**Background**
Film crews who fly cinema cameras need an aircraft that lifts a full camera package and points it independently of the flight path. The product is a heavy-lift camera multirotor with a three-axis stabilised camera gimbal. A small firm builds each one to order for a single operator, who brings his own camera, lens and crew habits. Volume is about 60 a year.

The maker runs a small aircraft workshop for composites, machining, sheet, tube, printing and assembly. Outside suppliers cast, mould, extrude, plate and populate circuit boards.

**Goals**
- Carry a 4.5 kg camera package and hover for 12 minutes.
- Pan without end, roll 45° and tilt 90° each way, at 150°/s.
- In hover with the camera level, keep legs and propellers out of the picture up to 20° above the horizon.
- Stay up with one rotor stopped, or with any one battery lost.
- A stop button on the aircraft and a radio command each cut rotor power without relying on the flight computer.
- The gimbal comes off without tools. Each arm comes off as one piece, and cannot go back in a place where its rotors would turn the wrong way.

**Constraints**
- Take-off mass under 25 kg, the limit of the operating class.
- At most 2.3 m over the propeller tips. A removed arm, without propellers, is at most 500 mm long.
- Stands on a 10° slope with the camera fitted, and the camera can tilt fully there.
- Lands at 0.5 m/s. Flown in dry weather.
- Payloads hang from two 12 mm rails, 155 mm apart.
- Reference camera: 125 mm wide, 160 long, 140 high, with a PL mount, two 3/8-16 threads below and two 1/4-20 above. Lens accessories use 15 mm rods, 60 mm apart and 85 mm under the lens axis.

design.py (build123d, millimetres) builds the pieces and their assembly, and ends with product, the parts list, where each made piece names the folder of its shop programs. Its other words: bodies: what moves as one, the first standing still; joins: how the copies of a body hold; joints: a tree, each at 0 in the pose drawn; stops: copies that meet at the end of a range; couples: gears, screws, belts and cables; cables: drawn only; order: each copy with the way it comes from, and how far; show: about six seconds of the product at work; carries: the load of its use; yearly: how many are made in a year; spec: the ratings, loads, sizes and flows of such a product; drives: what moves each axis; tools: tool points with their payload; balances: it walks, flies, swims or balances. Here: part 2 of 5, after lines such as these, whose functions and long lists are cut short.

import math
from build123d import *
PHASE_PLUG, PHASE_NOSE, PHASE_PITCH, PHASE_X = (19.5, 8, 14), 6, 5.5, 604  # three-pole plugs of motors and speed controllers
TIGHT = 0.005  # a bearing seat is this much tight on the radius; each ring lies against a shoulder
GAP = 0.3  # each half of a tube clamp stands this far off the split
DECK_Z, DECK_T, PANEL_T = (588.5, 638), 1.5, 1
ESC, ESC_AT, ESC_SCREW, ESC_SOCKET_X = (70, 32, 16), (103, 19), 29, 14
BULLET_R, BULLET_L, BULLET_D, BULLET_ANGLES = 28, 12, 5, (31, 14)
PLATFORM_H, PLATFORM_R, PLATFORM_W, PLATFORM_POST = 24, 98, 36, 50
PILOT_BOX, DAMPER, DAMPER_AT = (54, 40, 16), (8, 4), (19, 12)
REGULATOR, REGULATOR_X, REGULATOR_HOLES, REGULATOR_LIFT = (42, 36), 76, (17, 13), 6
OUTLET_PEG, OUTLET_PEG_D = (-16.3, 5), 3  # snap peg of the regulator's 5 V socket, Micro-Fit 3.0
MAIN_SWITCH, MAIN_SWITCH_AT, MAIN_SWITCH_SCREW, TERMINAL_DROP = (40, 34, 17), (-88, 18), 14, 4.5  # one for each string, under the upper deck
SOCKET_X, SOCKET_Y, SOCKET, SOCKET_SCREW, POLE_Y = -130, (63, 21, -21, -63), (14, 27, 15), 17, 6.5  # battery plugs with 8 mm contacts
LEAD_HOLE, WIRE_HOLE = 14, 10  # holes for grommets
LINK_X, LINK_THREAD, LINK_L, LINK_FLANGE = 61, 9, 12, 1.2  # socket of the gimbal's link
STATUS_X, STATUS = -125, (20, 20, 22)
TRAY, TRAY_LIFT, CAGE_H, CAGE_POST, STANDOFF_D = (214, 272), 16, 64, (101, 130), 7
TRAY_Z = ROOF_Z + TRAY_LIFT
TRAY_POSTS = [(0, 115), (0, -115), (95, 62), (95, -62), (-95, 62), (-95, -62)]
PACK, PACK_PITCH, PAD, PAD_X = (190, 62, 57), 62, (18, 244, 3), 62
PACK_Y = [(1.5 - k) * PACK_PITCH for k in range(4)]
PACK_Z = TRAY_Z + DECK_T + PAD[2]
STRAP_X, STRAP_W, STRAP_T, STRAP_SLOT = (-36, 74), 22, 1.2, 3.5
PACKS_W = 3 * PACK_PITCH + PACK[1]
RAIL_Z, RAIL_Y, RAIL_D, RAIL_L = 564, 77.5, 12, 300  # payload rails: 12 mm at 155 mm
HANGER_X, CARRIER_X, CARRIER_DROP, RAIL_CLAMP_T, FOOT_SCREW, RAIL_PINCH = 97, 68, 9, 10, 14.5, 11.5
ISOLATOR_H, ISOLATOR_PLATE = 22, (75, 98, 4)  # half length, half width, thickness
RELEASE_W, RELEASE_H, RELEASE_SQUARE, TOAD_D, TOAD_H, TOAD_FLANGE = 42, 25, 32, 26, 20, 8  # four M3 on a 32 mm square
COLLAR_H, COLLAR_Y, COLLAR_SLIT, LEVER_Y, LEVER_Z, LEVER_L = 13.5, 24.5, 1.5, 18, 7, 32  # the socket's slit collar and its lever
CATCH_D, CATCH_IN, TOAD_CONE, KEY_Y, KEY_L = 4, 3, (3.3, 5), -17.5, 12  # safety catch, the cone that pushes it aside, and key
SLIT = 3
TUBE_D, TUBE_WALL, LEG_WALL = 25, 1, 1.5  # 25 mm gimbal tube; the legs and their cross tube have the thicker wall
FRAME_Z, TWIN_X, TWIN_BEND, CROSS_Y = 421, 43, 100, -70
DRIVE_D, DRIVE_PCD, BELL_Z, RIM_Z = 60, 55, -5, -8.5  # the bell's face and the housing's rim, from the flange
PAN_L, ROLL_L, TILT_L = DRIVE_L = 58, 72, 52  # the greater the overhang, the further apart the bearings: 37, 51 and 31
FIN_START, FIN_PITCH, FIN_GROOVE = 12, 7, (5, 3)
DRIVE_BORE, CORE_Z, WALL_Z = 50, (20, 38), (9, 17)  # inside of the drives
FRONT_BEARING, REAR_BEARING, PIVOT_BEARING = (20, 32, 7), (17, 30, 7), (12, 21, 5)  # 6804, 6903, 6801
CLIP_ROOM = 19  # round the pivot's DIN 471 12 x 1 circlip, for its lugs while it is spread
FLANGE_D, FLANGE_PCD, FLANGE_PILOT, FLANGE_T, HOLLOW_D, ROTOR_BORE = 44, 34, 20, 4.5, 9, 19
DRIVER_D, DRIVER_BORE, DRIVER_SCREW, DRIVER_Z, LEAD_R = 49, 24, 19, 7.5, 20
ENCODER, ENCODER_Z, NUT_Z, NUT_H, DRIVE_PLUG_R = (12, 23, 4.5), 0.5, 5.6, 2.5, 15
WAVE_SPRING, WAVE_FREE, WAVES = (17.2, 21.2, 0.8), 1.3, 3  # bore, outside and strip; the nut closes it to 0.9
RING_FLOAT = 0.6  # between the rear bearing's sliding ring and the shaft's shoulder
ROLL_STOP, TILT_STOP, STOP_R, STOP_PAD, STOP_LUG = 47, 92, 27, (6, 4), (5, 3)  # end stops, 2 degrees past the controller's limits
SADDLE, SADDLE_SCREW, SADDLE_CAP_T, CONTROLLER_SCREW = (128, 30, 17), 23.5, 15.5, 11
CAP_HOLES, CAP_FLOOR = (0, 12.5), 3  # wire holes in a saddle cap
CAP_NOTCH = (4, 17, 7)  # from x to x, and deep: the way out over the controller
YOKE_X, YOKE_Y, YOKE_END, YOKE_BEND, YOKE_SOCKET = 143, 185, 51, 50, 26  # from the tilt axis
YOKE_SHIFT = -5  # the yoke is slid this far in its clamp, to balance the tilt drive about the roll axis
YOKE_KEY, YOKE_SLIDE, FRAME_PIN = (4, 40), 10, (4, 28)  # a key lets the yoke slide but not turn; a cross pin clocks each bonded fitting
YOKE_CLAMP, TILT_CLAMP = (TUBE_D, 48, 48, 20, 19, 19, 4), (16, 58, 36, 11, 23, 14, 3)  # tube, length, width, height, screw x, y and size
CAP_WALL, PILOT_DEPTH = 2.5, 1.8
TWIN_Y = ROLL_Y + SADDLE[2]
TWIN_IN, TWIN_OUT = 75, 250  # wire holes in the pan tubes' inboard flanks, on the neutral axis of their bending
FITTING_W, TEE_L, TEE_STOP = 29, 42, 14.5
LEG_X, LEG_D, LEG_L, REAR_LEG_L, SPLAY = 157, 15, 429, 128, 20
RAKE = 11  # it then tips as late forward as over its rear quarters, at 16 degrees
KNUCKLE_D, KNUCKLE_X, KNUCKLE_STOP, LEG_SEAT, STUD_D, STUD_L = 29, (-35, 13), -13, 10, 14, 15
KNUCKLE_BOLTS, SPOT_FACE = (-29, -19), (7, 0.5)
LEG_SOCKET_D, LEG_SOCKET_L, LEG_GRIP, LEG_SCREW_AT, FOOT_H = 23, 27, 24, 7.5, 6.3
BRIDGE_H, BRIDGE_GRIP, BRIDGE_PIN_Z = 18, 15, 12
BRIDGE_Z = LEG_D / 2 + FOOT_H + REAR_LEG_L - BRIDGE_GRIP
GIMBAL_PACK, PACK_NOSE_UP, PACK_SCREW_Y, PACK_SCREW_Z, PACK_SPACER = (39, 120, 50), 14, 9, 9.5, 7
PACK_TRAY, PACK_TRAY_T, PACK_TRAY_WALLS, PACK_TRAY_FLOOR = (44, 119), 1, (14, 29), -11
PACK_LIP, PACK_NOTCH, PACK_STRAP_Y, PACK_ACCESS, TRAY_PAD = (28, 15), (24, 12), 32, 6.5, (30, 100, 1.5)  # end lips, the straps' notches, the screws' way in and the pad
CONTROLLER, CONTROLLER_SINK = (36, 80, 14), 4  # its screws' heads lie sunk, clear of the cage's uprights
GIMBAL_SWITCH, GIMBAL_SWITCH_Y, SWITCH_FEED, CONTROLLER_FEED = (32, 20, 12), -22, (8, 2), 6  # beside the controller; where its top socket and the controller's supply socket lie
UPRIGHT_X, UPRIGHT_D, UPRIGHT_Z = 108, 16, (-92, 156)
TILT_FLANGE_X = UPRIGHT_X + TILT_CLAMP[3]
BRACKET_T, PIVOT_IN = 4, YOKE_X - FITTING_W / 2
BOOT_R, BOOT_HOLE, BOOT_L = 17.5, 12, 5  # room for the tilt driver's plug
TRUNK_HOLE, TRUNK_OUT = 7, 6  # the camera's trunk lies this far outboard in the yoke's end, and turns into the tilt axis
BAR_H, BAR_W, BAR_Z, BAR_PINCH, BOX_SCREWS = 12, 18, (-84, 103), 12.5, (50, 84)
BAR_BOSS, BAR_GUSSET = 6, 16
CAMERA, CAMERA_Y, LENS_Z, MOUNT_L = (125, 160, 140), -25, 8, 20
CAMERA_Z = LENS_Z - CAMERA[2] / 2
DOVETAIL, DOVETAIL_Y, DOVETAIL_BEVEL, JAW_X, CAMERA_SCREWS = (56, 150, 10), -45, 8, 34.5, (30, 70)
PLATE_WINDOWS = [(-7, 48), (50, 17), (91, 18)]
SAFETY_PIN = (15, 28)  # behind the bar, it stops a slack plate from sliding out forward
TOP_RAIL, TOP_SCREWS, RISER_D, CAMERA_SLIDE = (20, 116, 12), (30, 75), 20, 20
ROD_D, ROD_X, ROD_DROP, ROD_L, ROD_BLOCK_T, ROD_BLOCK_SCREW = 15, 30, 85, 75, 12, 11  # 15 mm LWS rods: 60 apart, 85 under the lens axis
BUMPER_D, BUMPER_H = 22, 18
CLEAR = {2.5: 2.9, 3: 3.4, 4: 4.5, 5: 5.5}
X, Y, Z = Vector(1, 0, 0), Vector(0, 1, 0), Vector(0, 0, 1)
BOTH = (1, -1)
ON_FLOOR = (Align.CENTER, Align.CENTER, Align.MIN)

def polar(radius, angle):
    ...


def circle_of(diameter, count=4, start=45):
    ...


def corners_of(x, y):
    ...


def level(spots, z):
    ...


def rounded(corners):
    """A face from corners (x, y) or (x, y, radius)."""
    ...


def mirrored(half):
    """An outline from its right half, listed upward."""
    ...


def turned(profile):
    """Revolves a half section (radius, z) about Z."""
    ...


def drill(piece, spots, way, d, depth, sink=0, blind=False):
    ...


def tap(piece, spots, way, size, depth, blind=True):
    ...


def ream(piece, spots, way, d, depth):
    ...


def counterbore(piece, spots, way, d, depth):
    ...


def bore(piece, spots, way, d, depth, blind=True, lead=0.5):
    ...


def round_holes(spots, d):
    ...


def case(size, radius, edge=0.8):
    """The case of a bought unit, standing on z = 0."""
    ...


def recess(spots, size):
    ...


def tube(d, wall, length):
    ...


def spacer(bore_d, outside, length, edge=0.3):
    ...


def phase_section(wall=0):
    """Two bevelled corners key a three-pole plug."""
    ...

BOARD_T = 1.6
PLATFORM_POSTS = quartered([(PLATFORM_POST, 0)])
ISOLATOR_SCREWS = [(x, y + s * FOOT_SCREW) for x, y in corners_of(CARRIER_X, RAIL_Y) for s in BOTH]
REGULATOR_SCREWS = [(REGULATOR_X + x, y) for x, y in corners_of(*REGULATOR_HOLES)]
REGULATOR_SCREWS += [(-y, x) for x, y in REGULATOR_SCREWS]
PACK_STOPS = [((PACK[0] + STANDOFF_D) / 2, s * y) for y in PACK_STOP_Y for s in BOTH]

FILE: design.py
def make_platform():
    """Cross-shaped carrier of the flight controller, regulators and radios; its tail is a narrow tongue between the feed sockets"""
    w, tongue, back = PLATFORM_W / 2, 5.5, -DAMPER_AT[0] - 5
    port = [(PLATFORM_R, w, 3), (w, w, 10), (w, PLATFORM_R, 3), (-w, PLATFORM_R, 3), (-w, w + 6, 3), (back, w, 3), (back, tongue, 2), (-PLATFORM_POST - tongue, tongue, 4)]
    with BuildPart() as piece:
        with BuildSketch():
            add(rounded(port + [(x, -y, r) for x, y, r in reversed(port)]))
            round_holes(PLATFORM_POSTS, CLEAR[3])
            round_holes(REGULATOR_SCREWS, CLINCH_HOLE)
            round_holes([(0, 0)], LEAD_HOLE)
        extrude(amount=DECK_T)
    return piece.part


CLINCH_HOLE = 4.2


def make_regulator_board():
    with BuildPart() as piece:
        with BuildSketch():
            Rectangle(*REGULATOR)
            round_holes(corners_of(*REGULATOR_HOLES), 3.2)
            round_holes([OUTLET_PEG], OUTLET_PEG_D)
        extrude(amount=BOARD_T)
    return piece.part


def make_battery_tray():
    with BuildPart() as piece:
        with BuildSketch():
            RectangleRounded(*TRAY, 6)
            round_holes(corners_of(*CAGE_POST) + TRAY_POSTS + PACK_STOPS, CLEAR[3])
            with Locations(*[(x, s * (PACKS_W + STRAP_SLOT) / 2) for x in STRAP_X for s in BOTH]):
                SlotOverall(STRAP_W + 4, STRAP_SLOT, mode=Mode.SUBTRACT)
            with Locations(*[(s * (PACK[0] + STRAP_SLOT) / 2, y) for y in PACK_Y for s in BOTH]):
                SlotOverall(STRAP_W + 4, STRAP_SLOT, rotation=90, mode=Mode.SUBTRACT)
            with GridLocations(0, 70, 1, 3):  # windows
                RectangleRounded(100, 58, 8, mode=Mode.SUBTRACT)
            with Locations(*[(s * 80, y) for y in PACK_Y for s in BOTH]):
                RectangleRounded(14, 40, 6, mode=Mode.SUBTRACT)
            with Locations(*corners_of(28, 111)):
                SlotOverall(38, 12, mode=Mode.SUBTRACT)
        extrude(amount=DECK_T)
    return piece.part


def make_battery_lid():
    """Cut back at the tail for the pack leads."""
    x, y = TRAY[0] / 2, TRAY[1] / 2
    with BuildPart() as piece:
        with BuildSketch():
            add(rounded([(x, -y, 6), (x, y, 6), (-x, y, 6), (-x, y - 14, 4), (32 - x, y - 22, 8), (32 - x, 22 - y, 8), (-x, 14 - y, 4), (-x, -y, 6)]))
            round_holes(corners_of(*CAGE_POST), CLEAR[3])
            with Locations((16, 0)), GridLocations(85, 128, 2, 2):  # windows
                RectangleRounded(73, 116, 12, mode=Mode.SUBTRACT)
        extrude(amount=DECK_T)
    return piece.part


def make_grip_pad():
    with BuildPart() as piece:
        with BuildSketch():
            RectangleRounded(PAD[0], PAD[1], 4)
        extrude(amount=PAD[2])
    return piece.part


def pack(size):
    with BuildPart() as piece:
        Box(*size, align=ON_FLOOR)
        fillet(piece.edges(), 3)
    return piece.part


def strap(bundle):
    """A hook-and-loop strap, cinched through its buckle round a bundle with these corners (x, z), listed anticlockwise from the bottom right."""
    x, high = bundle[0][0], max(z for _, z in bundle)
    with BuildPart() as piece:
        with BuildSketch(Plane.XZ):
            inside = Polygon(*bundle, align=None)
            offset(amount=STRAP_T)
            add(inside, mode=Mode.SUBTRACT)
        extrude(amount=STRAP_W / 2, both=True)
        with Locations((x + STRAP_T + 0.5, 0, high - 9)):
            Box(3, STRAP_W + 4, 7)
    return piece.part


PACK_TOP = PACK_Z + PACK[2] - TRAY_Z


def make_flight_pack_strap():
    """Across all four packs, outside their own straps."""
    return strap([(PACKS_W / 2, -STRAP_T), (PACKS_W / 2, PACK_TOP + STRAP_T), (-PACKS_W / 2, PACK_TOP + STRAP_T), (-PACKS_W / 2, -STRAP_T)])


def make_length_strap():
    """Round both ends of one pack and through the tray"""
    return strap([(PACK[0] / 2, 0), (PACK[0] / 2, PACK_TOP), (-PACK[0] / 2, PACK_TOP), (-PACK[0] / 2, 0)])


def make_pack_socket():
    with BuildPart() as piece:
        case(SOCKET, 2, 0.5)
        with BuildSketch():
            RectangleRounded(SOCKET[0], 2 * SOCKET_SCREW + 7, 3)
        extrude(amount=4.5)
        with BuildSketch():
            Rectangle(SOCKET[0], SOCKET[1] - 2)
        extrude(amount=-14)
        recess([(0, 0, SOCKET[2])], (SOCKET[0] - 3, SOCKET[1] - 3, 18))
        tap(piece, [(0, s * SOCKET_SCREW, 0) for s in BOTH], Z, 3, 4.5, blind=False)
    return piece.part


PACK_PLUG_H = 24


def make_pack_plug():
    with BuildPart() as piece:
        case((*SOCKET[:2], PACK_PLUG_H), 2, 1.5)
        with Locations((0, 0, -4)):
            Box(SOCKET[0] - 2.96, SOCKET[1] - 2.96, 8)
        recess([(s * SOCKET[0] / 2, 0, z) for s in BOTH for z in (5, 8, 11)], (1, 18, 1.2))
    return piece.part


ESC_SOCKET = Plane((ESC_SOCKET_X, 0, ESC[2] + PHASE_PLUG[1] / 2), x_dir=-Y, z_dir=-X)


def make_speed_controller():
    """The socket of its phases faces inboard."""
    with BuildPart() as piece:
        case(ESC, 3)
        recess([(-ESC[0] / 4, y, ESC[2]) for y in range(-12, 13, 3)], (ESC[0] / 2 - 10, 1.6, 8))
        with Locations((ESC_SOCKET_X, 0, ESC[2])):
            Box(2 * PHASE_NOSE, PHASE_PLUG[0] + 2, PHASE_PLUG[1], align=(Align.MIN, Align.CENTER, Align.MIN))
        extrude(ESC_SOCKET * phase_section(1), PHASE_NOSE + 0.5, dir=X, mode=Mode.SUBTRACT)
        tap(piece, [(s * ESC_SCREW, 0, 0) for s in BOTH], Z, 3, 6)
    return piece.part


def make_main_switch():
    """Its base is screwed to the deck, which takes its heat. Each end has a power terminal and a control socket."""
    with BuildPart() as piece:
        case(MAIN_SWITCH, 2)
        for z, high in ((TERMINAL_DROP, 7), (MAIN_SWITCH[2] - 4.5, 4)):
            recess([(s * MAIN_SWITCH[0] / 2, 0, z) for s in BOTH], (1.5, 26, high))
        tap(piece, [(s * MAIN_SWITCH_SCREW, 0, 0) for s in BOTH], Z, 3, 6)
    return piece.part


def make_bullet_socket():
    with BuildPart() as piece:
        with BuildSketch(Plane.YZ):
            with Locations((0, BULLET_D / 2)):
                Circle(BULLET_D / 2)
            Rectangle(BULLET_D - 1, BULLET_D / 2, align=(Align.CENTER, Align.MIN))
        extrude(amount=BULLET_L)
        drill(piece, [(BULLET_L, 0, BULLET_D / 2)], -X, 4, BULLET_L - 3)
    return piece.part


def make_flight_controller():
    with BuildPart() as piece:
        case(PILOT_BOX, 3, 1.5)
        recess([(s * PILOT_BOX[0] / 2, 0, 6) for s in BOTH], (1.5, 34, 7))
        recess([(0, s * PILOT_BOX[1] / 2, 6) for s in BOTH], (46, 1.5, 7))
    return piece.part


def unit(size, socket=(8, 4)):
    """A small cased unit with a keyed socket in each end."""
    with BuildPart() as piece:
        case(size, 2)
        recess([(s * size[0] / 2, 0, size[2] / 2) for s in BOTH], (1.5, *socket))
    return piece.part


def make_status_light():
    with BuildPart() as piece:
        case(STATUS, 4, 3)
    return piece.part


def make_damper():
    with BuildPart() as piece:
        turned([(0, 0), (DAMPER[0] / 2, 0), (DAMPER[0] / 2, 1), (DAMPER[0] / 2 - 1, DAMPER[1] / 2), (DAMPER[0] / 2, DAMPER[1] - 1), (DAMPER[0] / 2, DAMPER[1]), (0, DAMPER[1])])
    return piece.part


def make_toggle_switch():
    with BuildPart() as piece:
        turned([(0, -PANEL_T), (3, -PANEL_T), (3, 5), (1.3, 5), (1.6, 13.5), (0, 14.7)])
        with Locations((0, 0, -PANEL_T - 6)):
            Box(13, 8, 12)
        with Locations((0, 0, -15.5)):
            Box(10, 0.8, 5)
    return piece.part


def make_push_button():
    with BuildPart() as piece:
        turned([(0, -14), (4.75, -14), (4.75, -PANEL_T), (3, -PANEL_T), (3, 4.5), (2.4, 4.5), (2.4, 8), (0, 8)])
        with Locations((0, 0, -16.5)):
            Box(6, 0.6, 5)
    return piece.part


def make_link_socket():
    """Size 0B, M9 x 0.6; its flange lies on z = 0, and the plug comes from above."""
    r = LINK_THREAD / 2
    with BuildPart() as piece:
        turned([(0, -LINK_L), (r, -LINK_L), (r, 0), (r + 0.8, 0), (r + 0.8, LINK_FLANGE), (3.5, LINK_FLANGE), (3.5, LINK_FLANGE - 8), (0, LINK_FLANGE - 8)])
    return piece.part


def make_service_socket():
    with BuildPart() as piece:
        turned([(0, -12), (4.5, -12), (4.5, -PANEL_T), (3, -PANEL_T), (3, 4.5), (1.75, 4.5), (1.75, -9), (0, -9)])
    return piece.part


# ================================================================ Rails, isolator and quick release

def rail_clamp(drop, foot):
    """A slit eye for a rail along Z, on a foot whose sole is drop below the rail."""
    eye, lug, wide = 9.5, 7.5, FOOT_SCREW + 5
    stem = [(eye, foot - drop, 2)] if drop < 2 * eye else [(5, foot - drop, 3), (5, -10, 3), (eye, -5.5, 5)]
    with BuildSketch() as plan:
        add(rounded(mirrored([(wide, -drop, 1), (wide, foot - drop, 1), *stem, (eye, 5, 3), (lug, 7, 3), (lug, RAIL_PINCH + 4, 1.5)])))
        with Locations((0, RAIL_PINCH)):
            Rectangle(SLIT, 2 * RAIL_PINCH, mode=Mode.SUBTRACT)
    with BuildPart() as piece:
        extrude(plan.sketch, RAIL_CLAMP_T / 2, both=True)
        bore(piece, [(0, 0, RAIL_CLAMP_T / 2)], -Z, RAIL_D + 0.02, RAIL_CLAMP_T, blind=False, lead=0.4)
        drill(piece, [(lug, RAIL_PINCH, 0)], -X, CLEAR[3], lug)
        tap(piece, [(-lug, RAIL_PINCH, 0)], X, 3, lug, blind=False)
        spots = [(s * FOOT_SCREW, -drop, 0) for s in BOTH]
        if drop < 2 * eye:
            drill(piece, spots, Y, CLEAR[3], foot)
        else:
            tap(piece, spots, Y, 3, foot, blind=False)
    return piece.part


def make_rail_hanger():
    return rail_clamp(DECK_Z[0] - RAIL_Z, 6)


def make_rail_carrier():
    return rail_clamp(CARRIER_DROP, 4)


def make_rail():
    return tube(RAIL_D, TUBE_WALL, RAIL_L)


def make_isolator():
    """Four turns of wire rope through two drilled bars"""
    with BuildPart() as piece:
        with Locations((0, 0, 2.5), (0, 0, ISOLATOR_H - 2.5)):
            Box(10, 2 * FOOT_SCREW + 10, 5)
        with Locations(*[(0, y, ISOLATOR_H / 2) for y in (-7.5, -2.5, 2.5, 7.5)]):
            Torus(ISOLATOR_H / 2 - 2, 1.2, rotation=(90, 0, 0))
        tap(piece, [(0, s * FOOT_SCREW, 0) for s in BOTH], Z, 3, ISOLATOR_H, blind=False)
    return piece.part


def make_isolator_plate():
    """A cross from the four isolators to the quick release."""
    x, y, thick = ISOLATOR_PLATE
    arm = [(x, 58, 8), (x, y, 4), (2 * CARRIER_X - x, y, 4), (2 * CARRIER_X - x, 88, 8)]
    half = [(a, -b, r) for a, b, r in reversed(arm)] + [(22, 0, 12)] + arm + [(0, 24, 12)]
    with BuildPart() as piece:
        with BuildSketch():
            add(rounded(half + [(-a, -b, r) for a, b, r in half]))
            round_holes(ISOLATOR_SCREWS + corners_of(RELEASE_SQUARE / 2, RELEASE_SQUARE / 2), CLEAR[3])
            round_holes([(0, 0)], LEAD_HOLE)
        extrude(amount=thick)
    return piece.part


def make_release_socket():
    """Takes the gimbal's plug from below. Two slits free half of its collar, which a lever draws shut; a sprung catch holds the plug while the lever is open."""
    half = RELEASE_W / 2
    with BuildPart() as piece:
        with BuildSketch():
            RectangleRounded(RELEASE_W, RELEASE_W, 8)
        extrude(amount=RELEASE_H)
        with BuildSketch():
            add(rounded(mirrored([(half, 0), (half, COLLAR_Y, 1.5)])))
        extrude(amount=COLLAR_H)
        drill(piece, [(half, LEVER_Y, LEVER_Z)], -X, CLEAR[5], half)
        tap(piece, [(0, LEVER_Y, LEVER_Z)], -X, 5, LEVER_L - half + 2)
        bore(piece, [(0, 0, 0)], Z, TOAD_D, TOAD_H + 1, lead=1)
        tap(piece, [(half, 0, LEVER_Z)], -X, 6, half - TOAD_D / 2 + 1, blind=False)
        drill(piece, [(0, KEY_Y, 0)], Z, 3.1, KEY_L - TOAD_FLANGE + 1, blind=True)
        drill(piece, [(0, 0, RELEASE_H)], -Z, LEAD_HOLE + 3, RELEASE_H - TOAD_H)
        tap(piece, level(corners_of(RELEASE_SQUARE / 2, RELEASE_SQUARE / 2), RELEASE_H), -Z, 3, 7)
        recess([(0, TOAD_D / 2 - 1 + half, 0)], (COLLAR_SLIT, RELEASE_W, 2 * RELEASE_W))
        recess([(-half, 0, COLLAR_H + COLLAR_SLIT / 2)], (RELEASE_W, 2 * RELEASE_W, COLLAR_SLIT))
    return piece.part


def make_release_lever():
    """Its handle is lifted to set it where it swings clear; half a turn clamps."""
    with BuildPart() as piece:
        turned([(0, -LEVER_L), (1.9, -LEVER_L), (2.5, 0.6 - LEVER_L), (2.5, 0), (5, 0), (5, 4), (6.5, 4), (6.5, 19), (5, 22), (0, 22)])
        with BuildSketch(Plane.XZ):
            add(rounded([(0, 11), (43, 25, 1.5), (42, 29, 1.5), (0, 21)]))
        extrude(amount=3.5, both=True)
    return piece.part


CATCH_THREAD = (RELEASE_W - TOAD_D) / 2 - 0.5


def make_release_catch():
    """Index plunger, drawn with its pin out; pulling the knob draws the pin back. Its moving part is one with its body here"""
    tip = CATCH_IN + (RELEASE_W - TOAD_D) / 2
    with BuildPart() as piece:
        turned([(0, -tip), (CATCH_D / 2 - 0.5, -tip), (CATCH_D / 2, 0.5 - tip), (CATCH_D / 2, -CATCH_THREAD), (3, -CATCH_THREAD), (3, 0), (3.5, 0), (3.5, 10), (6, 13), (6, 16), (4.5, 17.5), (0, 17.5)])
        with BuildSketch():
            RegularPolygon(4, 6, major_radius=False)
        extrude(amount=4)
    return piece.part


SLIP_RING = (12.4, 20)


def make_release_plug():
    r, top, rim, pilot = TOAD_D / 2 - 0.02, TOAD_FLANGE + TOAD_H, FLANGE_D / 2 + 2, FLANGE_PILOT / 2
    with BuildPart() as piece:
        turned([(pilot + 0.3, 0), (rim - 0.5, 0), (rim, 0.5), (rim, TOAD_FLANGE - 1), (rim - 1, TOAD_FLANGE), (r, TOAD_FLANGE), (r, top - TOAD_CONE[1]), (r - TOAD_CONE[0], top), (6.25, top), (6.25, 2), (pilot, 2), (pilot, 0.3)])
        counterbore(piece, level(circle_of(FLANGE_PCD), TOAD_FLANGE), -Z, 6, TOAD_FLANGE - 4)
        drill(piece, level(circle_of(FLANGE_PCD), 4), -Z, CLEAR[3], 4)
        ream(piece, [(0, KEY_Y, TOAD_FLANGE)], -Z, 3, TOAD_FLANGE)
        drill(piece, [(r, 0, TOAD_FLANGE + LEVER_Z)], -X, CATCH_D + 0.3, CATCH_IN + 0.5, blind=True)
    return piece.part


def make_slip_ring():
    with BuildPart() as piece:
        turned([(2.52, 0), (SLIP_RING[0] / 2, 0), (SLIP_RING[0] / 2, SLIP_RING[1]), (0, SLIP_RING[1]), (0, 10), (2.52, 10)])
    return piece.part


def make_slip_ring_rotor():
    with BuildPart() as piece:
        turned([(0, -6), (2.5, -6), (2.5, 9.9), (0, 9.9)])
    return piece.part


# ================================================================ Gimbal drives: z = 0 is the mounting face, the flange lies at the drive's length

def fin_grooves(length):
    return list(range(FIN_START, length - 23, FIN_PITCH))


def drive_housing(length):
    r, room, seat, (rear, front), rim = DRIVE_D / 2, DRIVE_BORE / 2, REAR_BEARING[1] / 2 - TIGHT, WALL_Z, length + RIM_Z
    wide, deep = FIN_GROOVE
    ribs = [p for z in fin_grooves(length) for p in ((r, z), (r - deep, z), (r - deep, z + wide), (r, z + wide))]
    with BuildPart() as piece:
        turned([(room + 0.3, 0), (r - 0.4, 0), (r, 0.4), *ribs, (r, rim - 0.4), (r - 0.4, rim), (room + 0.4, rim), (room, rim - 0.4), (room, CORE_Z[0]), (room - 1, CORE_Z[0]), (room - 1, front),
                (13.5, front), (13.5, rear + REAR_BEARING[2]), (seat, rear + REAR_BEARING[2]), (seat, rear + 0.3), (seat + 0.3, rear), (room, rear), (room, 0.3)])
        tap(piece, level(circle_of(DRIVE_PCD), 0), Z, 3, 8)
        tap(piece, level(circle_of(DRIVE_PCD), rim), -Z, 2.5, 8)
        tap(piece, [(0, s * DRIVER_SCREW, rear) for s in BOTH], Z, 2.5, front - rear, blind=False)
        drill(piece, [(s * LEAD_R, 0, rear) for s in BOTH], Z, 6.5, front - rear)  # for the motor leads, and to clear the supply's solder joints
    return piece.part


def make_drive_housing():
    return drive_housing(PAN_L)


def make_roll_housing():
    return drive_housing(ROLL_L)


def make_tilt_housing():
    return drive_housing(TILT_L)


def make_drive_bell():
    """The origin lies on the flange's face. Roll and tilt have a stop pin in it."""
    r, spigot, seat, floor = DRIVE_D / 2, DRIVE_BORE / 2 - 0.02, FRONT_BEARING[1] / 2 - TIGHT, BELL_Z - FRONT_BEARING[2]
    with BuildPart() as piece:
        turned([(14.5, floor - 1), (17.2, floor - 1), (17.2, RIM_Z - 2), (spigot - 0.4, RIM_Z - 2), (spigot, RIM_Z - 1.6), (spigot, RIM_Z), (r, RIM_Z), (r, BELL_Z - 0.4), (r - 0.4, BELL_Z),
                (seat + 0.3, BELL_Z), (seat, BELL_Z - 0.3), (seat, floor), (14.5, floor)])
        drill(piece, level(circle_of(DRIVE_PCD), BELL_Z), -Z, CLEAR[2.5], BELL_Z - RIM_Z)
        ream(piece, [(0, STOP_R, BELL_Z)], -Z, 3, BELL_Z - RIM_Z)
    return piece.part


def flange_profile(z):
    """The output flange, from its back to its pilot; its face lies at z."""
    r, pilot = FLANGE_D / 2, FLANGE_PILOT / 2 - 0.02
    return [(r - 0.3, z - FLANGE_T), (r, z - FLANGE_T + 0.3), (r, z - 0.3), (r - 0.3, z), (pilot, z), (pilot, z + 1.1), (pilot - 0.4, z + 1.5)]


def drive_shaft(length):
    """Hollow. The rear bearing slides on its tail, just clear of the shoulder, where an M17 x 1 nut and a wave spring preload the pair; behind the nut the encoder's magnet has a seat of its own."""
    tail, seat, journal, hollow = REAR_BEARING[0] / 2 - 0.005, ROTOR_BORE / 2 - 0.02, FRONT_BEARING[0] / 2 + TIGHT, HOLLOW_D / 2
    stub, thread, step, bell = ENCODER[0] / 2 - 0.02, ENCODER_Z + ENCODER[2], WALL_Z[0] + REAR_BEARING[2] + RING_FLOAT, length + BELL_Z
    ring = bell - FRONT_BEARING[2]
    with BuildPart() as piece:
        turned([(hollow, ENCODER_Z), (stub - 0.3, ENCODER_Z), (stub, ENCODER_Z + 0.3), (stub, thread), (tail - 0.6, thread), (tail, thread + 0.6), (tail, step), (seat - 0.5, step), (seat, step + 0.5), (seat, CORE_Z[1]),
                (journal - 0.2, CORE_Z[1]), (journal - 0.2, ring - 1), (journal, ring - 0.4), (journal, bell), (11.5, bell), (11.5, length - FLANGE_T), *flange_profile(length), (hollow, length + 1.5)])
        tap(piece, level(circle_of(FLANGE_PCD), length), -Z, 3, FLANGE_T, blind=False)
    return piece.part


def make_drive_shaft():
    return drive_shaft(PAN_L)


def make_roll_shaft():
    return drive_shaft(ROLL_L)


def make_tilt_shaft():
    return drive_shaft(TILT_L)


def make_wave_spring():
    """Its waves lie about z = 0; drawn at its free height."""
    inside, outside, strip = WAVE_SPRING
    wave = lambda angle: (WAVE_FREE - strip) / 2 * math.cos(math.radians(WAVES * angle))
    with BuildPart() as piece:
        for angle in range(15, 360, 15):
            with BuildSketch(Plane.XZ.rotated((0, 0, angle))), Locations(((inside + outside) / 4 + 0.1, wave(angle))):
                Rectangle((outside - inside) / 2 - 0.1, strip)
        loft(ruled=True)
    return piece.part


def make_drive_stator():
    r, (low, high) = DRIVE_BORE / 2 - 0.02, CORE_Z
    with BuildPart() as piece:
        with BuildSketch(Plane.XY.offset(low)):
            Circle(r)
            Circle(16, mode=Mode.SUBTRACT)
            with PolarLocations(16.5, 12, 15):
                Rectangle(3, 1.5, mode=Mode.SUBTRACT)
        extrude(amount=high - low)
        with Locations((0, 0, (low + high) / 2)), PolarLocations(20.3, 12):
            Box(5.4, 8, high - low + 4)
    return piece.part


def make_drive_rotor():
    with BuildPart() as piece:
        with BuildSketch(Plane.XY.offset(CORE_Z[0])):
            Circle(13.2)
            with PolarLocations(13.9, 14):
                Rectangle(2.8, 4.8)
            Circle(ROTOR_BORE / 2, mode=Mode.SUBTRACT)
        extrude(amount=CORE_Z[1] - CORE_Z[0])
    return piece.part


def make_encoder_magnet():
    return spacer(*ENCODER, edge=0.2)


def make_driver_board():
    with BuildPart() as piece:
        with BuildSketch():
            Circle(DRIVER_D / 2)
            Circle(DRIVER_BORE / 2, mode=Mode.SUBTRACT)
            round_holes([(0, s * DRIVER_SCREW) for s in BOTH], 2.7)
        extrude(amount=BOARD_T)
    return piece.part


# ================================================================ Pan frame and legs

def tube_seats(spots, d, plane):
    with BuildSketch(plane) as seats, Locations(*spots):
        Circle(d / 2)
    extrude(seats.sketch, 100, both=True, mode=Mode.SUBTRACT)


PACK_SCREWS = [(s * PACK_SCREW_Y, PACK_SCREW_Z - s * PACK_SCREW_Y * math.tan(math.radians(PACK_NOSE_UP))) for s in BOTH]


def make_saddle():
    """Carries a drive on the twin tubes, along which it slides to balance the gimbal."""
    length, width, height = SADDLE
    with BuildPart() as piece:
        with BuildSketch(Plane.XY.offset(GAP)):
            RectangleRounded(length, width, 2)
        extrude(amount=height - GAP)
        with BuildSketch(Plane.XY.offset(height)) as plan:
            Circle(DRIVE_D / 2 + 1)
            Rectangle(length - 10, width)
            fillet([v for v in plan.vertices() if abs(v.X) < DRIVE_D / 2], 5.5)
        extrude(amount=-4)
        with BuildSketch():
            RectangleRounded(38, 22, 5.5)
        extrude(amount=height, mode=Mode.SUBTRACT)
        tube_seats([(s * TWIN_X, 0) for s in BOTH], TUBE_D, Plane.XZ)
        drill(piece, level(circle_of(DRIVE_PCD), height), -Z, CLEAR[3], 4)
        tap(piece, [(s * SADDLE_SCREW, 0, GAP) for s in BOTH], Z, 5, 11)
        for s in BOTH:
            tap(piece, [(s * length / 2, y, z) for y, z in PACK_SCREWS], -X * s, 3, 7)
    return piece.part


def make_saddle_cap():
    reach = TWIN_X + SADDLE_CAP_T
    with BuildPart() as piece:
        with BuildSketch(Plane.XZ):
            add(rounded(mirrored([(reach, -SADDLE_CAP_T, SADDLE_CAP_T - 1), (reach, -GAP)])))
        extrude(amount=SADDLE[1] / 2, both=True)
        tube_seats([(s * TWIN_X, 0) for s in BOTH], TUBE_D, Plane.XZ)
        with BuildSketch():
            RectangleRounded(36, 14, 5.5)
        extrude(amount=CAP_FLOOR - SADDLE_CAP_T, mode=Mode.SUBTRACT)
        start, end, deep = CAP_NOTCH
        recess([((start + end) / 2, SADDLE[1] / 2, -GAP)], (end - start, SADDLE[1], 2 * deep))
        drill(piece, [(x, 0, -SADDLE_CAP_T) for x in CAP_HOLES], Z, WIRE_HOLE, CAP_FLOOR)
        counterbore(piece, [(s * SADDLE_SCREW, 0, -SADDLE_CAP_T) for s in BOTH], Z, 9, SADDLE_CAP_T - 10)
        drill(piece, [(s * SADDLE_SCREW, 0, -10) for s in BOTH], Z, CLEAR[5], 10)
        tap(piece, [(0, s * CONTROLLER_SCREW, -SADDLE_CAP_T) for s in BOTH], Z, 3, 8)
    return piece.part


TWIN_RUN = TWIN_Y - (CROSS_Y + TEE_STOP)
TWIN_DROP = FRAME_Z - BRIDGE_Z


def bent_tube(corners, radius):
    with BuildPart() as piece:
        with BuildLine() as path:
            FilletPolyline(*corners, radius=radius)
        with BuildSketch(Plane(corners[0], z_dir=Vector(corners[1]) - Vector(corners[0]))):
            Circle(TUBE_D / 2)
            Circle(TUBE_D / 2 - TUBE_WALL, mode=Mode.SUBTRACT)
        sweep(path=path.line)
    return piece.part


def pan_tube(side):
    """From the leg frame rearward and down to the roll drive; the origin is its front end. Its wire holes face the other tube."""
    with BuildPart() as piece:
        add(bent_tube([(0, 0, 0), (0, TWIN_RUN, 0), (0, TWIN_RUN, -TWIN_DROP)], TWIN_BEND))
        flank = -side * TUBE_D / 2
        drill(piece, [(flank, TWIN_IN - CROSS_Y - TEE_STOP, 0), (flank, TWIN_RUN, TWIN_OUT - FRAME_Z)], X * side, WIRE_HOLE, TUBE_D / 2)
        ream(piece, [(0, TWIN_RUN + TUBE_D / 2, BRIDGE_PIN_Z - TWIN_DROP)], -Y, FRAME_PIN[0], TUBE_D)
    return piece.part


def make_pan_tube():
    return pan_tube(1)


def make_mirrored_pan_tube():
    return pan_tube(-1)


SOCKET_D = TUBE_D + 0.2  # glue line


def make_tee():
    """Joins a pan tube (along Y) to the cross tube (along Z)."""
    half = FITTING_W / 2
    with BuildPart() as piece:
        with BuildSketch():
            add(rounded(mirrored([(half, -half, half), (half, TEE_L)])))
        extrude(amount=half, both=True)
        bore(piece, [(0, 0, half)], -Z, SOCKET_D, FITTING_W, blind=False)
        bore(piece, [(0, TEE_L, 0)], -Y, SOCKET_D, TEE_L - TEE_STOP)
        ream(piece, [(half, 0, 0)], -X, FRAME_PIN[0], FITTING_W)
    return piece.part


CROSS_L = 2 * (LEG_X + KNUCKLE_STOP)


def make_cross_tube():
    """X points down. Its holes place the tees, and set the legs' rake."""
    r, bolt = TUBE_D / 2, Vector(polar(1, 90 - RAKE))
    with BuildPart() as piece:
        add(tube(TUBE_D, LEG_WALL, CROSS_L))
        ream(piece, [(r, 0, CROSS_L / 2 + s * TWIN_X) for s in BOTH], -X, FRAME_PIN[0], TUBE_D)
        drill(piece, [bolt * r + Z * (CROSS_L / 2 + s * (LEG_X + z)) for s in BOTH for z in KNUCKLE_BOLTS], -bolt, 3.1, TUBE_D)
    return piece.part


LEG_WAY = Vector(math.cos(math.radians(SPLAY)), 0, math.sin(math.radians(SPLAY)))


def make_knuckle():
    """Caps the cross tube (along Z) and aims a front leg."""
    r, (mouth, end), room = KNUCKLE_D / 2, KNUCKLE_X, SOCKET_D / 2
    with BuildPart() as piece:
        turned([(room + 0.5, mouth), (r - 1, mouth), (r, mouth + 1), (r, end - 6), (r - 1.5, end - 2.5), (r - 5, end), (0, end), (0, KNUCKLE_STOP), (room, KNUCKLE_STOP), (room, mouth + 0.5)])
        bore(piece, [LEG_WAY * (LEG_SEAT + 12)], -LEG_WAY, LEG_SOCKET_D + 0.5, 12, lead=0)
        bore(piece, [LEG_WAY * LEG_SEAT], -LEG_WAY, STUD_D, STUD_L + 1, lead=0.5)
        for s in BOTH:
            counterbore(piece, [(0, s * r, z) for z in KNUCKLE_BOLTS], -Y * s, *SPOT_FACE)
            drill(piece, [(0, s * (r - SPOT_FACE[1]), z) for z in KNUCKLE_BOLTS], -Y * s, 3.1, r / 4)
    return piece.part


def make_leg_socket():
    r, stud, room = LEG_SOCKET_D / 2, STUD_D / 2 - 0.02, LEG_D / 2 + 0.05
    with BuildPart() as piece:
        turned([(0, -STUD_L), (stud - 0.5, -STUD_L), (stud, 0.5 - STUD_L), (stud, 0), (r - 0.4, 0), (r, 0.4), (r, LEG_SOCKET_L - 1), (r - 1, LEG_SOCKET_L), (room + 0.5, LEG_SOCKET_L), (room, LEG_SOCKET_L - 0.5),
                (room, LEG_SOCKET_L - LEG_GRIP), (0, LEG_SOCKET_L - LEG_GRIP)])
        tap(piece, [(r, 0, LEG_SOCKET_L - LEG_GRIP + LEG_SCREW_AT)], -X, 4, r - LEG_D / 2 + 1, blind=False)
    return piece.part


def leg(length):
    """The tip of a thumb screw enters its hole."""
    with BuildPart() as piece:
        add(tube(LEG_D, LEG_WALL, length))
        drill(piece, [(LEG_D / 2, 0, LEG_SCREW_AT)], -X, CLEAR[4], LEG_D / 2)
    return piece.part


def make_front_leg():
    return leg(LEG_L)


def make_rear_leg():
    return leg(REAR_LEG_L)


def tube_plug(d):
    """Closes a tube's end at z = 0."""
    stem = d / 2 - TUBE_WALL + 0.02
    with BuildPart() as piece:
        turned([(stem - 1, -6), (stem - 0.4, -6), (stem, -5), (stem, 0), (d / 2 - 0.1, 0), (d / 2 - 0.1, 0.5), (d / 2 - 0.6, 1), (0, 1), (0, 0), (stem - 1, 0)])
    return piece.part


def grommet(hole_d, wall, bore_d, lips=2):
    """Lines a hole from z = 0 up through a wall."""
    r, lip = hole_d / 2, hole_d / 2 + 1
    under = [(bore_d / 2, -1), (lip, -1), (lip, 0), (r, 0)] if lips == 2 else [(bore_d / 2, 0), (r, 0)]
    with BuildPart() as piece:
        turned([*under, (r, wall), (lip, wall), (lip, wall + 1), (bore_d / 2, wall + 1)])
    return piece.part

def make_foot():
    stem = LEG_D / 2 - LEG_WALL + 0.2
    with BuildPart() as piece:
        turned([(0, -10), (stem - 0.7, -10), (stem, -9), (stem, 0), (LEG_D / 2, 0), (LEG_D / 2, FOOT_H), (0, FOOT_H)])
        with Locations((0, 0, FOOT_H)):
            Sphere(LEG_D / 2, arc_size1=0, align=ON_FLOOR)
    return piece.part


def make_bridge():
    """Ties the pan tubes' lower ends and takes the rear leg"""
    with BuildPart() as piece:
        with BuildSketch() as plan:
            Rectangle(2 * TWIN_X, 8)
            Circle(LEG_SOCKET_D / 2)
            with Locations(*[(s * TWIN_X, 0) for s in BOTH]):
                Circle(FITTING_W / 2)
            fillet([v for v in plan.vertices() if abs(abs(v.Y) - 4) < 0.01], 5.5)
        extrude(amount=BRIDGE_H)
        bore(piece, [(s * TWIN_X, 0, 0) for s in BOTH], Z, SOCKET_D, BRIDGE_H, blind=False)
        bore(piece, [(0, 0, 0)], Z, LEG_D + 0.1, BRIDGE_GRIP)
        tap(piece, [(0, LEG_SOCKET_D / 2, BRIDGE_GRIP - LEG_SCREW_AT)], -Y, 4, 5, blind=False)
        ream(piece, [(s * TWIN_X, FITTING_W / 2, BRIDGE_PIN_Z) for s in BOTH], -Y, FRAME_PIN[0], FITTING_W)
    return piece.part


PACK_TRAY_HOLE = PACK_SCREW_Y / math.cos(math.radians(PACK_NOSE_UP))


PACK_SEAT = PACK_TRAY_FLOOR + PACK_TRAY_T + TRAY_PAD[2]
PACK_SIDE = PACK_TRAY[0] - PACK_TRAY_T - GIMBAL_PACK[0]


def make_pack_tray():
    """A channel with a lip at each end, and notches that keep the straps in place; the origin lies between its screws, on the outside of the inner wall."""
    t, (width, length), (inner, outer), floor = PACK_TRAY_T, PACK_TRAY, PACK_TRAY_WALLS, PACK_TRAY_FLOOR
    end, lip = length / 2 + 2 * t, floor + PACK_LIP[1]
    with BuildPart() as piece:
        with BuildSketch(Plane.XZ):
            add(rounded([(0, inner), (0, floor, 2 * t), (width, floor, 2 * t), (width, outer), (width - t, outer), (width - t, floor + t, t), (t, floor + t, t), (t, inner)]))
        extrude(amount=length / 2, both=True)
        with BuildSketch(Plane.YZ.offset(width / 2)):
            add(rounded([(-end, lip), (-end, floor, 2 * t), (end, floor, 2 * t), (end, lip), (end - t, lip), (end - t, floor + t, t), (t - end, floor + t, t), (t - end, lip)]))
        extrude(amount=PACK_LIP[0] / 2, both=True)
        with Locations(*[(width / 2, s * PACK_STRAP_Y, floor + PACK_NOTCH[1]) for s in BOTH]):
            Box(2 * width, PACK_NOTCH[0], GIMBAL_PACK[2], align=ON_FLOOR, mode=Mode.SUBTRACT)
        drill(piece, [(0, s * PACK_TRAY_HOLE, 0) for s in BOTH], X, CLEAR[3], t)
        drill(piece, [(width, s * PACK_TRAY_HOLE, 0) for s in BOTH], -X, PACK_ACCESS, t)
    return piece.part


def make_tray_pad():
    with BuildPart() as piece:
        with BuildSketch():
            RectangleRounded(*TRAY_PAD[:2], 4)
        extrude(amount=TRAY_PAD[2])
    return piece.part


def make_gimbal_pack_strap():
    width, notch, top = PACK_TRAY[0], PACK_TRAY_FLOOR + PACK_NOTCH[1], PACK_SEAT + GIMBAL_PACK[2]
    return strap([(width, PACK_TRAY_FLOOR), (width, notch), (PACK_SIDE + GIMBAL_PACK[0], top), (PACK_SIDE, top), (0, notch), (0, PACK_TRAY_FLOOR)])


def make_pack_spacer():
    return spacer(3.2, 8, PACK_SPACER)


def make_gimbal_controller():
    with BuildPart() as piece:
        case(CONTROLLER, 4, 1.5)
        recess([(0, s * CONTROLLER[1] / 2, CONTROLLER[2] / 2) for s in BOTH], (28, 1.5, 6))
        recess([(-CONTROLLER[0] / 2, -CONTROLLER_FEED, CONTROLLER[2] / 2)], (1.5, 8, 4))
        drill(piece, [(0, s * CONTROLLER_SCREW, 0) for s in BOTH], Z, CLEAR[3], CONTROLLER[2])
        counterbore(piece, [(0, s * CONTROLLER_SCREW, CONTROLLER[2]) for s in BOTH], -Z, 6.5, CONTROLLER_SINK)
    return piece.part


def make_gimbal_switch():
    """The packs plug into its top and its front end, and the controller into its rear end; its button faces outboard, under the left pan tube."""
    with BuildPart() as piece:
        add(unit(GIMBAL_SWITCH))
        recess([(*SWITCH_FEED, GIMBAL_SWITCH[2])], (8, 4, 1.5))
        with Locations((0, -GIMBAL_SWITCH[1] / 2, GIMBAL_SWITCH[2] / 2)):
            Cylinder(3.5, 5, rotation=(90, 0, 0))
    return piece.part


# ================================================================ Roll yoke and camera cage

def key_way(d, width):
    """Half of the slot in which the yoke's key slides."""
    if d == TUBE_D:
        recess([(0, 0, 0)], (YOKE_KEY[0] + YOKE_SLIDE, width, YOKE_KEY[0] + 0.1))


def flange_clamp(d, length, width, height, x, y, size, stop, pin_side):
    """Sits on a drive's flange (z = height) and cradles a tube along X. Two lugs meet the bell's stop pin, which lies along Y, after so many degrees each way."""
    lug = stop + 2 * math.degrees(math.asin((STOP_PAD[0] + STOP_LUG[0]) / 4 / STOP_R))
    with BuildPart() as piece:
        with BuildSketch(Plane.XY.offset(GAP)):
            RectangleRounded(length, width, 4)
        extrude(amount=height - GAP)
        with BuildSketch(Plane.XY.offset(height)):
            with Locations(*[polar(STOP_R, 90 * pin_side + s * lug) for s in BOTH]):
                Circle(STOP_LUG[0] / 2)
            Rectangle(length, width, mode=Mode.INTERSECT)
        extrude(amount=STOP_LUG[1])
        tube_seats([(0, 0)], d, Plane.YZ)
        key_way(d, width)
        counterbore(piece, level(circle_of(FLANGE_PCD), 0), Z, 6, height - 4)
        drill(piece, level(circle_of(FLANGE_PCD), height - 4), Z, CLEAR[3], 4)
        tap(piece, level(corners_of(x, y), GAP), Z, size, min(height - GAP, 10.7), blind=height > 12)
        bore(piece, [(0, 0, height)], -Z, FLANGE_PILOT, PILOT_DEPTH, lead=0.3)
        drill(piece, [(0, 0, height - PILOT_DEPTH)], -Z, WIRE_HOLE if d == TUBE_D else TRUNK_HOLE, height - PILOT_DEPTH - d / 4)
    return piece.part


def clamp_cap(d, length, width, height, x, y, size):
    arch, ear, side = d / 2 + CAP_WALL, size + 1, y - size
    with BuildPart() as piece:
        with BuildSketch(Plane.YZ):
            add(rounded(mirrored([(side, -arch, arch - ear - 1), (side, -ear), (width / 2, -ear), (width / 2, -GAP)])))
        extrude(amount=length / 2, both=True)
        tube_seats([(0, 0)], d, Plane.YZ)
        key_way(d, width)
        drill(piece, level(corners_of(x, y), -GAP), -Z, CLEAR[size], ear - GAP)
        if d == UPRIGHT_D:
            drill(piece, [(0, 0, -arch)], Z, TRUNK_HOLE, arch / 2)
    return piece.part


def make_yoke_clamp():
    return flange_clamp(*YOKE_CLAMP, ROLL_STOP, -1)


def make_yoke_cap():
    return clamp_cap(*YOKE_CLAMP)


def make_tilt_clamp():
    return flange_clamp(*TILT_CLAMP, TILT_STOP, 1)


def make_tilt_cap():
    return clamp_cap(*TILT_CLAMP)


YOKE_PIN_Y = YOKE_END + YOKE_SOCKET / 2


def make_yoke():
    """The origin lies on the tilt axis."""
    with BuildPart() as piece:
        add(bent_tube([(YOKE_X, YOKE_END, 0), (YOKE_X, YOKE_Y, 0), (-YOKE_X, YOKE_Y, 0), (-YOKE_X, YOKE_END, 0)], YOKE_BEND))
        drill(piece, [(-YOKE_SHIFT, YOKE_Y + TUBE_D / 2, 0)], -Y, 16, TUBE_D / 2)  # the wires enter with room for sliding
        ream(piece, [(-YOKE_SHIFT, YOKE_Y, TUBE_D / 2)], -Z, YOKE_KEY[0], TUBE_D)
        ream(piece, [(s * YOKE_X, YOKE_PIN_Y, TUBE_D / 2) for s in BOTH], -Z, FRAME_PIN[0], TUBE_D)
    return piece.part


WINDOW = (16, 14, 3.5)  # the wires leave the yoke here
BRACKET_REACH = TILT_FLANGE_X + TILT_L - YOKE_X


def make_tilt_bracket():
    """Closes the tilt drive's back (z = 0) and caps the yoke's right end."""
    half, r, end = FITTING_W / 2, DRIVE_D / 2 + 1, YOKE_END + YOKE_SOCKET
    with BuildPart() as piece:
        with BuildSketch() as plan:
            Circle(r)
            add(rounded(mirrored([(half, 0), (half, end)])))
            fillet([v for v in plan.vertices() if 0 < v.Y < r], 10)
        extrude(amount=-BRACKET_T)
        with Locations((0, (end + r + 2) / 2, 0)):
            Box(FITTING_W, end - r - 2, BRACKET_REACH + half, align=ON_FLOOR)
        with BuildSketch(Plane.YZ):
            with Locations((YOKE_END + 2 - WINDOW[0] / 2, BRACKET_REACH)):
                RectangleRounded(*WINDOW)
            with Locations((YOKE_END + 4, 6.5)):
                RectangleRounded(34, 13, 3.5)
        extrude(amount=half, both=True, mode=Mode.SUBTRACT)
        bore(piece, [(0, end, BRACKET_REACH)], -Y, SOCKET_D, YOKE_SOCKET)
        drill(piece, level(circle_of(DRIVE_PCD), -BRACKET_T), Z, CLEAR[3], BRACKET_T)
        drill(piece, [(-BOOT_R, 0, -BRACKET_T)], Z, BOOT_HOLE, BRACKET_T)
        ream(piece, [(half, YOKE_PIN_Y, BRACKET_REACH)], -X, FRAME_PIN[0], FITTING_W)
    return piece.part


def make_tilt_boot():
    """Lines the bracket (z = 0 inward) round the driver's plug and supply wires, and grips their lead outside."""
    r = BOOT_HOLE / 2
    with BuildPart() as piece:
        turned([(r - 1, BRACKET_T), (r, BRACKET_T), (r, 0), (r + 1, 0), (r + 1, -1), (2.5, -BOOT_L), (1.5, -BOOT_L), (1.5, 1 - BOOT_L), (r - 1, -0.5)])
    return piece.part


def make_pivot_housing():
    """Caps the yoke's left end; the bearing sits in its inner face."""
    half, end = FITTING_W / 2, YOKE_END + YOKE_SOCKET
    with BuildPart() as piece:
        with BuildSketch():
            add(rounded(mirrored([(half, -half, half), (half, end)])))
        extrude(amount=half, both=True)
        with BuildSketch(Plane.YZ), Locations((YOKE_END - 15, 0)):
            RectangleRounded(34, 20, WINDOW[2])
        extrude(amount=half, both=True, mode=Mode.SUBTRACT)
        bore(piece, [(0, 0, half)], -Z, PIVOT_BEARING[1] - 2 * TIGHT, PIVOT_BEARING[2], lead=0.3)
        bore(piece, [(0, 0, half - PIVOT_BEARING[2])], -Z, CLIP_ROOM, FITTING_W - PIVOT_BEARING[2], blind=False, lead=0)
        bore(piece, [(0, end, 0)], -Y, SOCKET_D, YOKE_SOCKET)
        drill(piece, [(0, YOKE_END, 1 - TRUNK_OUT)], -Y, WIRE_HOLE, YOKE_END - 4)
        ream(piece, [(half, YOKE_PIN_Y, 0)], -X, FRAME_PIN[0], FITTING_W)
    return piece.part


AXLE_STEP = TILT_FLANGE_X - PIVOT_IN


CLIP, CLIP_Z = (11.5, 15.6, 1), AXLE_STEP - PIVOT_BEARING[2] - 1.1  # DIN 471 for a 12 mm shaft, and where its groove begins


def make_pivot_axle():
    """Hollow, for the camera's trunk."""
    r, groove, ring, end = PIVOT_BEARING[0] / 2 - 0.005, CLIP[0] / 2, AXLE_STEP - PIVOT_BEARING[2], CLIP_Z - 1.4
    with BuildPart() as piece:
        turned([(TRUNK_HOLE / 2, end), (r - 0.4, end), (r, end + 0.4), (r, CLIP_Z), (groove, CLIP_Z), (groove, ring), (r, ring), (r, AXLE_STEP), (7.3, AXLE_STEP), (7.3, -FLANGE_T), *flange_profile(0), (TRUNK_HOLE / 2, 1.5)])
        tap(piece, level(circle_of(FLANGE_PCD), 0), -Z, 3, FLANGE_T, blind=False)
    return piece.part


def make_circlip():
    with BuildPart() as piece:
        add(spacer(*CLIP, edge=0.1))
        recess([(CLIP[1] / 2, 0, 0)], (CLIP[1] / 2, 2, 4 * CLIP[2]))
    return piece.part


def make_upright():
    """The hole lies on the tilt axis; the bars slide to balance the camera's height."""
    with BuildPart() as piece:
        add(tube(UPRIGHT_D, TUBE_WALL, UPRIGHT_Z[1] - UPRIGHT_Z[0]))
        drill(piece, [(UPRIGHT_D / 2, 0, -UPRIGHT_Z[0])], -X, TRUNK_HOLE, UPRIGHT_D)
    return piece.part


def make_bumper():
    """Plugs the foot of the right upright."""
    r, stem = BUMPER_D / 2, UPRIGHT_D / 2 - TUBE_WALL - 0.03
    with BuildPart() as piece:
        turned([(0, -BUMPER_H), (r - 2, -BUMPER_H), (r, 2 - BUMPER_H), (r, -6), (UPRIGHT_D / 2, 0), (stem, 0), (stem, 11.4), (stem - 0.6, 12), (0, 12)])
    return piece.part


def slit_ends(x, reach):
    with Locations(*[(s * (x + reach / 2), 0) for s in BOTH]):
        Rectangle(reach, SLIT, mode=Mode.SUBTRACT)


def make_cage_bar():
    """Top and bottom bar; it slides on the uprights to suit the camera's height. A boss and a gusset lengthen each eye toward the camera."""
    end, w, eye = UPRIGHT_X + BAR_PINCH + 4.5, BAR_W / 2, UPRIGHT_D / 2 + 3.5
    top, knee = BAR_H + BAR_BOSS, UPRIGHT_X - eye + 2
    half = [(end, 7.5, 1.5), (UPRIGHT_X + 8, 7.5, 3.5), (UPRIGHT_X + 4, eye, 5), (UPRIGHT_X - 8, eye, 5), (UPRIGHT_X - 14, w, 10)]
    with BuildPart() as piece:
        with BuildSketch():
            upper = mirrored(half)
            add(rounded(upper + [(c[0], -c[1], c[2]) for c in reversed(upper)]))
            slit_ends(UPRIGHT_X, 20)
            with Locations(*[(s * sum(BOX_SCREWS) / 2, 0) for s in BOTH]):
                SlotOverall(25, 12, mode=Mode.SUBTRACT)
            with Locations(*[(s * 18.5, 0) for s in BOTH]):
                SlotOverall(17, 12, mode=Mode.SUBTRACT)
        extrude(amount=top)
        with BuildSketch(Plane.XZ):
            add(rounded(mirrored([(knee - BAR_GUSSET, BAR_H, 8), (knee, top), (knee, 2 * top)])))
            with Locations(*[(s * end, top) for s in BOTH]):
                Rectangle(2 * (end - UPRIGHT_X - eye + 2), 2 * BAR_BOSS)
        extrude(amount=2 * eye, both=True, mode=Mode.SUBTRACT)
        bore(piece, [(s * UPRIGHT_X, 0, top) for s in BOTH], -Z, UPRIGHT_D + 0.02, top, blind=False, lead=0.4)
        drill(piece, [(0, 0, BAR_H)], -Z, CLEAR[5], BAR_H)
        drill(piece, [(s * JAW_X, 0, BAR_H) for s in BOTH], -Z, CLEAR[4], BAR_H)
        tap(piece, [(s * x, 0, 0) for s in BOTH for x in BOX_SCREWS], Z, 3, 9)
        drill(piece, [(s * (UPRIGHT_X + BAR_PINCH), -7.5, BAR_H / 2) for s in BOTH], Y, CLEAR[3], 7.5)
        tap(piece, [(s * (UPRIGHT_X + BAR_PINCH), 7.5, BAR_H / 2) for s in BOTH], -Y, 3, 7.5, blind=False)
    return piece.part


def make_camera_plate():
    """Dovetail plate; two 3/8-16 screws hold the camera. The origin lies under the tilt axis."""
    width, length, height = DOVETAIL
    with BuildPart() as piece:
        with Locations((0, DOVETAIL_Y + length / 2, 0)):
            Box(*DOVETAIL, align=ON_FLOOR)
        chamfer(piece.edges().filter_by(Axis.Y).group_by(Axis.Z)[-1], DOVETAIL_BEVEL)
        with BuildSketch():
            for y, long in PLATE_WINDOWS:
                with Locations((0, y)):
                    RectangleRounded(36, long, 6)
        extrude(amount=height, mode=Mode.SUBTRACT)
        counterbore(piece, [(0, y, 0) for y in CAMERA_SCREWS], Z, 17, 5.5)
        drill(piece, [(0, y, 5.5) for y in CAMERA_SCREWS], Z, 10, height - 5.5)
        tap(piece, [(*SAFETY_PIN, 0)], Z, 5, height, blind=False)
        tap(piece, [(s * ROD_BLOCK_SCREW, DOVETAIL_Y, height / 2) for s in BOTH], Y, 4, 10)
    return piece.part


def make_safety_pin():
    """Spring plunger, drawn with its pin out; a finger pushes the pin in to load or free the camera. Its moving part is one with its body here"""
    with BuildPart() as piece:
        turned([(0, -3), (1.2, -3), (1.5, -2.7), (1.5, 0), (2.5, 0), (2.5, DOVETAIL[2] - 1.3), (2.2, DOVETAIL[2] - 1), (0, DOVETAIL[2] - 1)])
    return piece.part


def make_jaw():
    """Rocks on its heel and wedges the plate down; x is measured from the plate's middle."""
    toe = DOVETAIL[0] / 2 + DOVETAIL[2] - DOVETAIL_BEVEL
    with BuildPart() as piece:
        with BuildSketch(Plane.XZ):
            add(rounded([(toe - 0.5, 0.5), (JAW_X + 4, 0.5), (JAW_X + 4, 0), (JAW_X + 7, 0), (JAW_X + 7, 9), (toe - 7, 9), (toe - 7, 7)]))
        extrude(amount=BAR_W / 2, both=True)
        tap(piece, [(JAW_X, 0, 0.5)], Z, 4, 8.5, blind=False)
    return piece.part


ROD_Z = LENS_Z - ROD_DROP
ROD_PINCH = ROD_X + 12
ROD_BLOCK_HOLES = [(s * ROD_BLOCK_SCREW, CAMERA_Z - DOVETAIL[2] / 2 - ROD_Z) for s in BOTH]


def make_rod_block():
    end, eye = ROD_PINCH + 4.5, ROD_D / 2 + 3.5
    with BuildPart() as piece:
        with BuildSketch():
            add(rounded(mirrored([(16, -4, 6), (ROD_X - 6, -eye, 5), (ROD_X + 4, -eye, 5), (ROD_X + 7.5, -7.5, 3.5), (end, -7.5, 1.5), (end, 7.5, 1.5), (ROD_X + 7.5, 7.5, 3.5), (ROD_X + 4, eye, 5), (16, 14.5, 5)])))
            slit_ends(ROD_X, 20)
        extrude(amount=ROD_BLOCK_T)
        bore(piece, [(s * ROD_X, 0, ROD_BLOCK_T) for s in BOTH], -Z, ROD_D + 0.02, ROD_BLOCK_T, blind=False, lead=0.4)
        drill(piece, level(ROD_BLOCK_HOLES, ROD_BLOCK_T), -Z, CLEAR[4], ROD_BLOCK_T)
        drill(piece, [(s * ROD_PINCH, -7.5, ROD_BLOCK_T / 2) for s in BOTH], Y, CLEAR[3], 7.5)
        tap(piece, [(s * ROD_PINCH, 7.5, ROD_BLOCK_T / 2) for s in BOTH], -Y, 3, 7.5, blind=False)
    return piece.part


def make_lens_rod():
    return tube(ROD_D, TUBE_WALL, ROD_L)


def make_top_rail():
    """Two 1/4-20 screws hold it on the camera, in slots that let the camera slide to balance; the origin lies over the tilt axis."""
    width, length, height = TOP_RAIL
    with BuildPart() as piece:
        with BuildSketch(), Locations((0, length / 2 - 20)):
            RectangleRounded(width, length, 6)
        extrude(amount=height)
        for wide, deep in ((11, 7), (7, height)):
            with BuildSketch(Plane.XY.offset(height)), Locations(*[(0, y) for y in TOP_SCREWS]):
                SlotCenterToCenter(CAMERA_SLIDE, wide, rotation=90)
            extrude(amount=-deep, mode=Mode.SUBTRACT)
        tap(piece, [(0, 0, height)], -Z, 5, height, blind=False)
    return piece.part
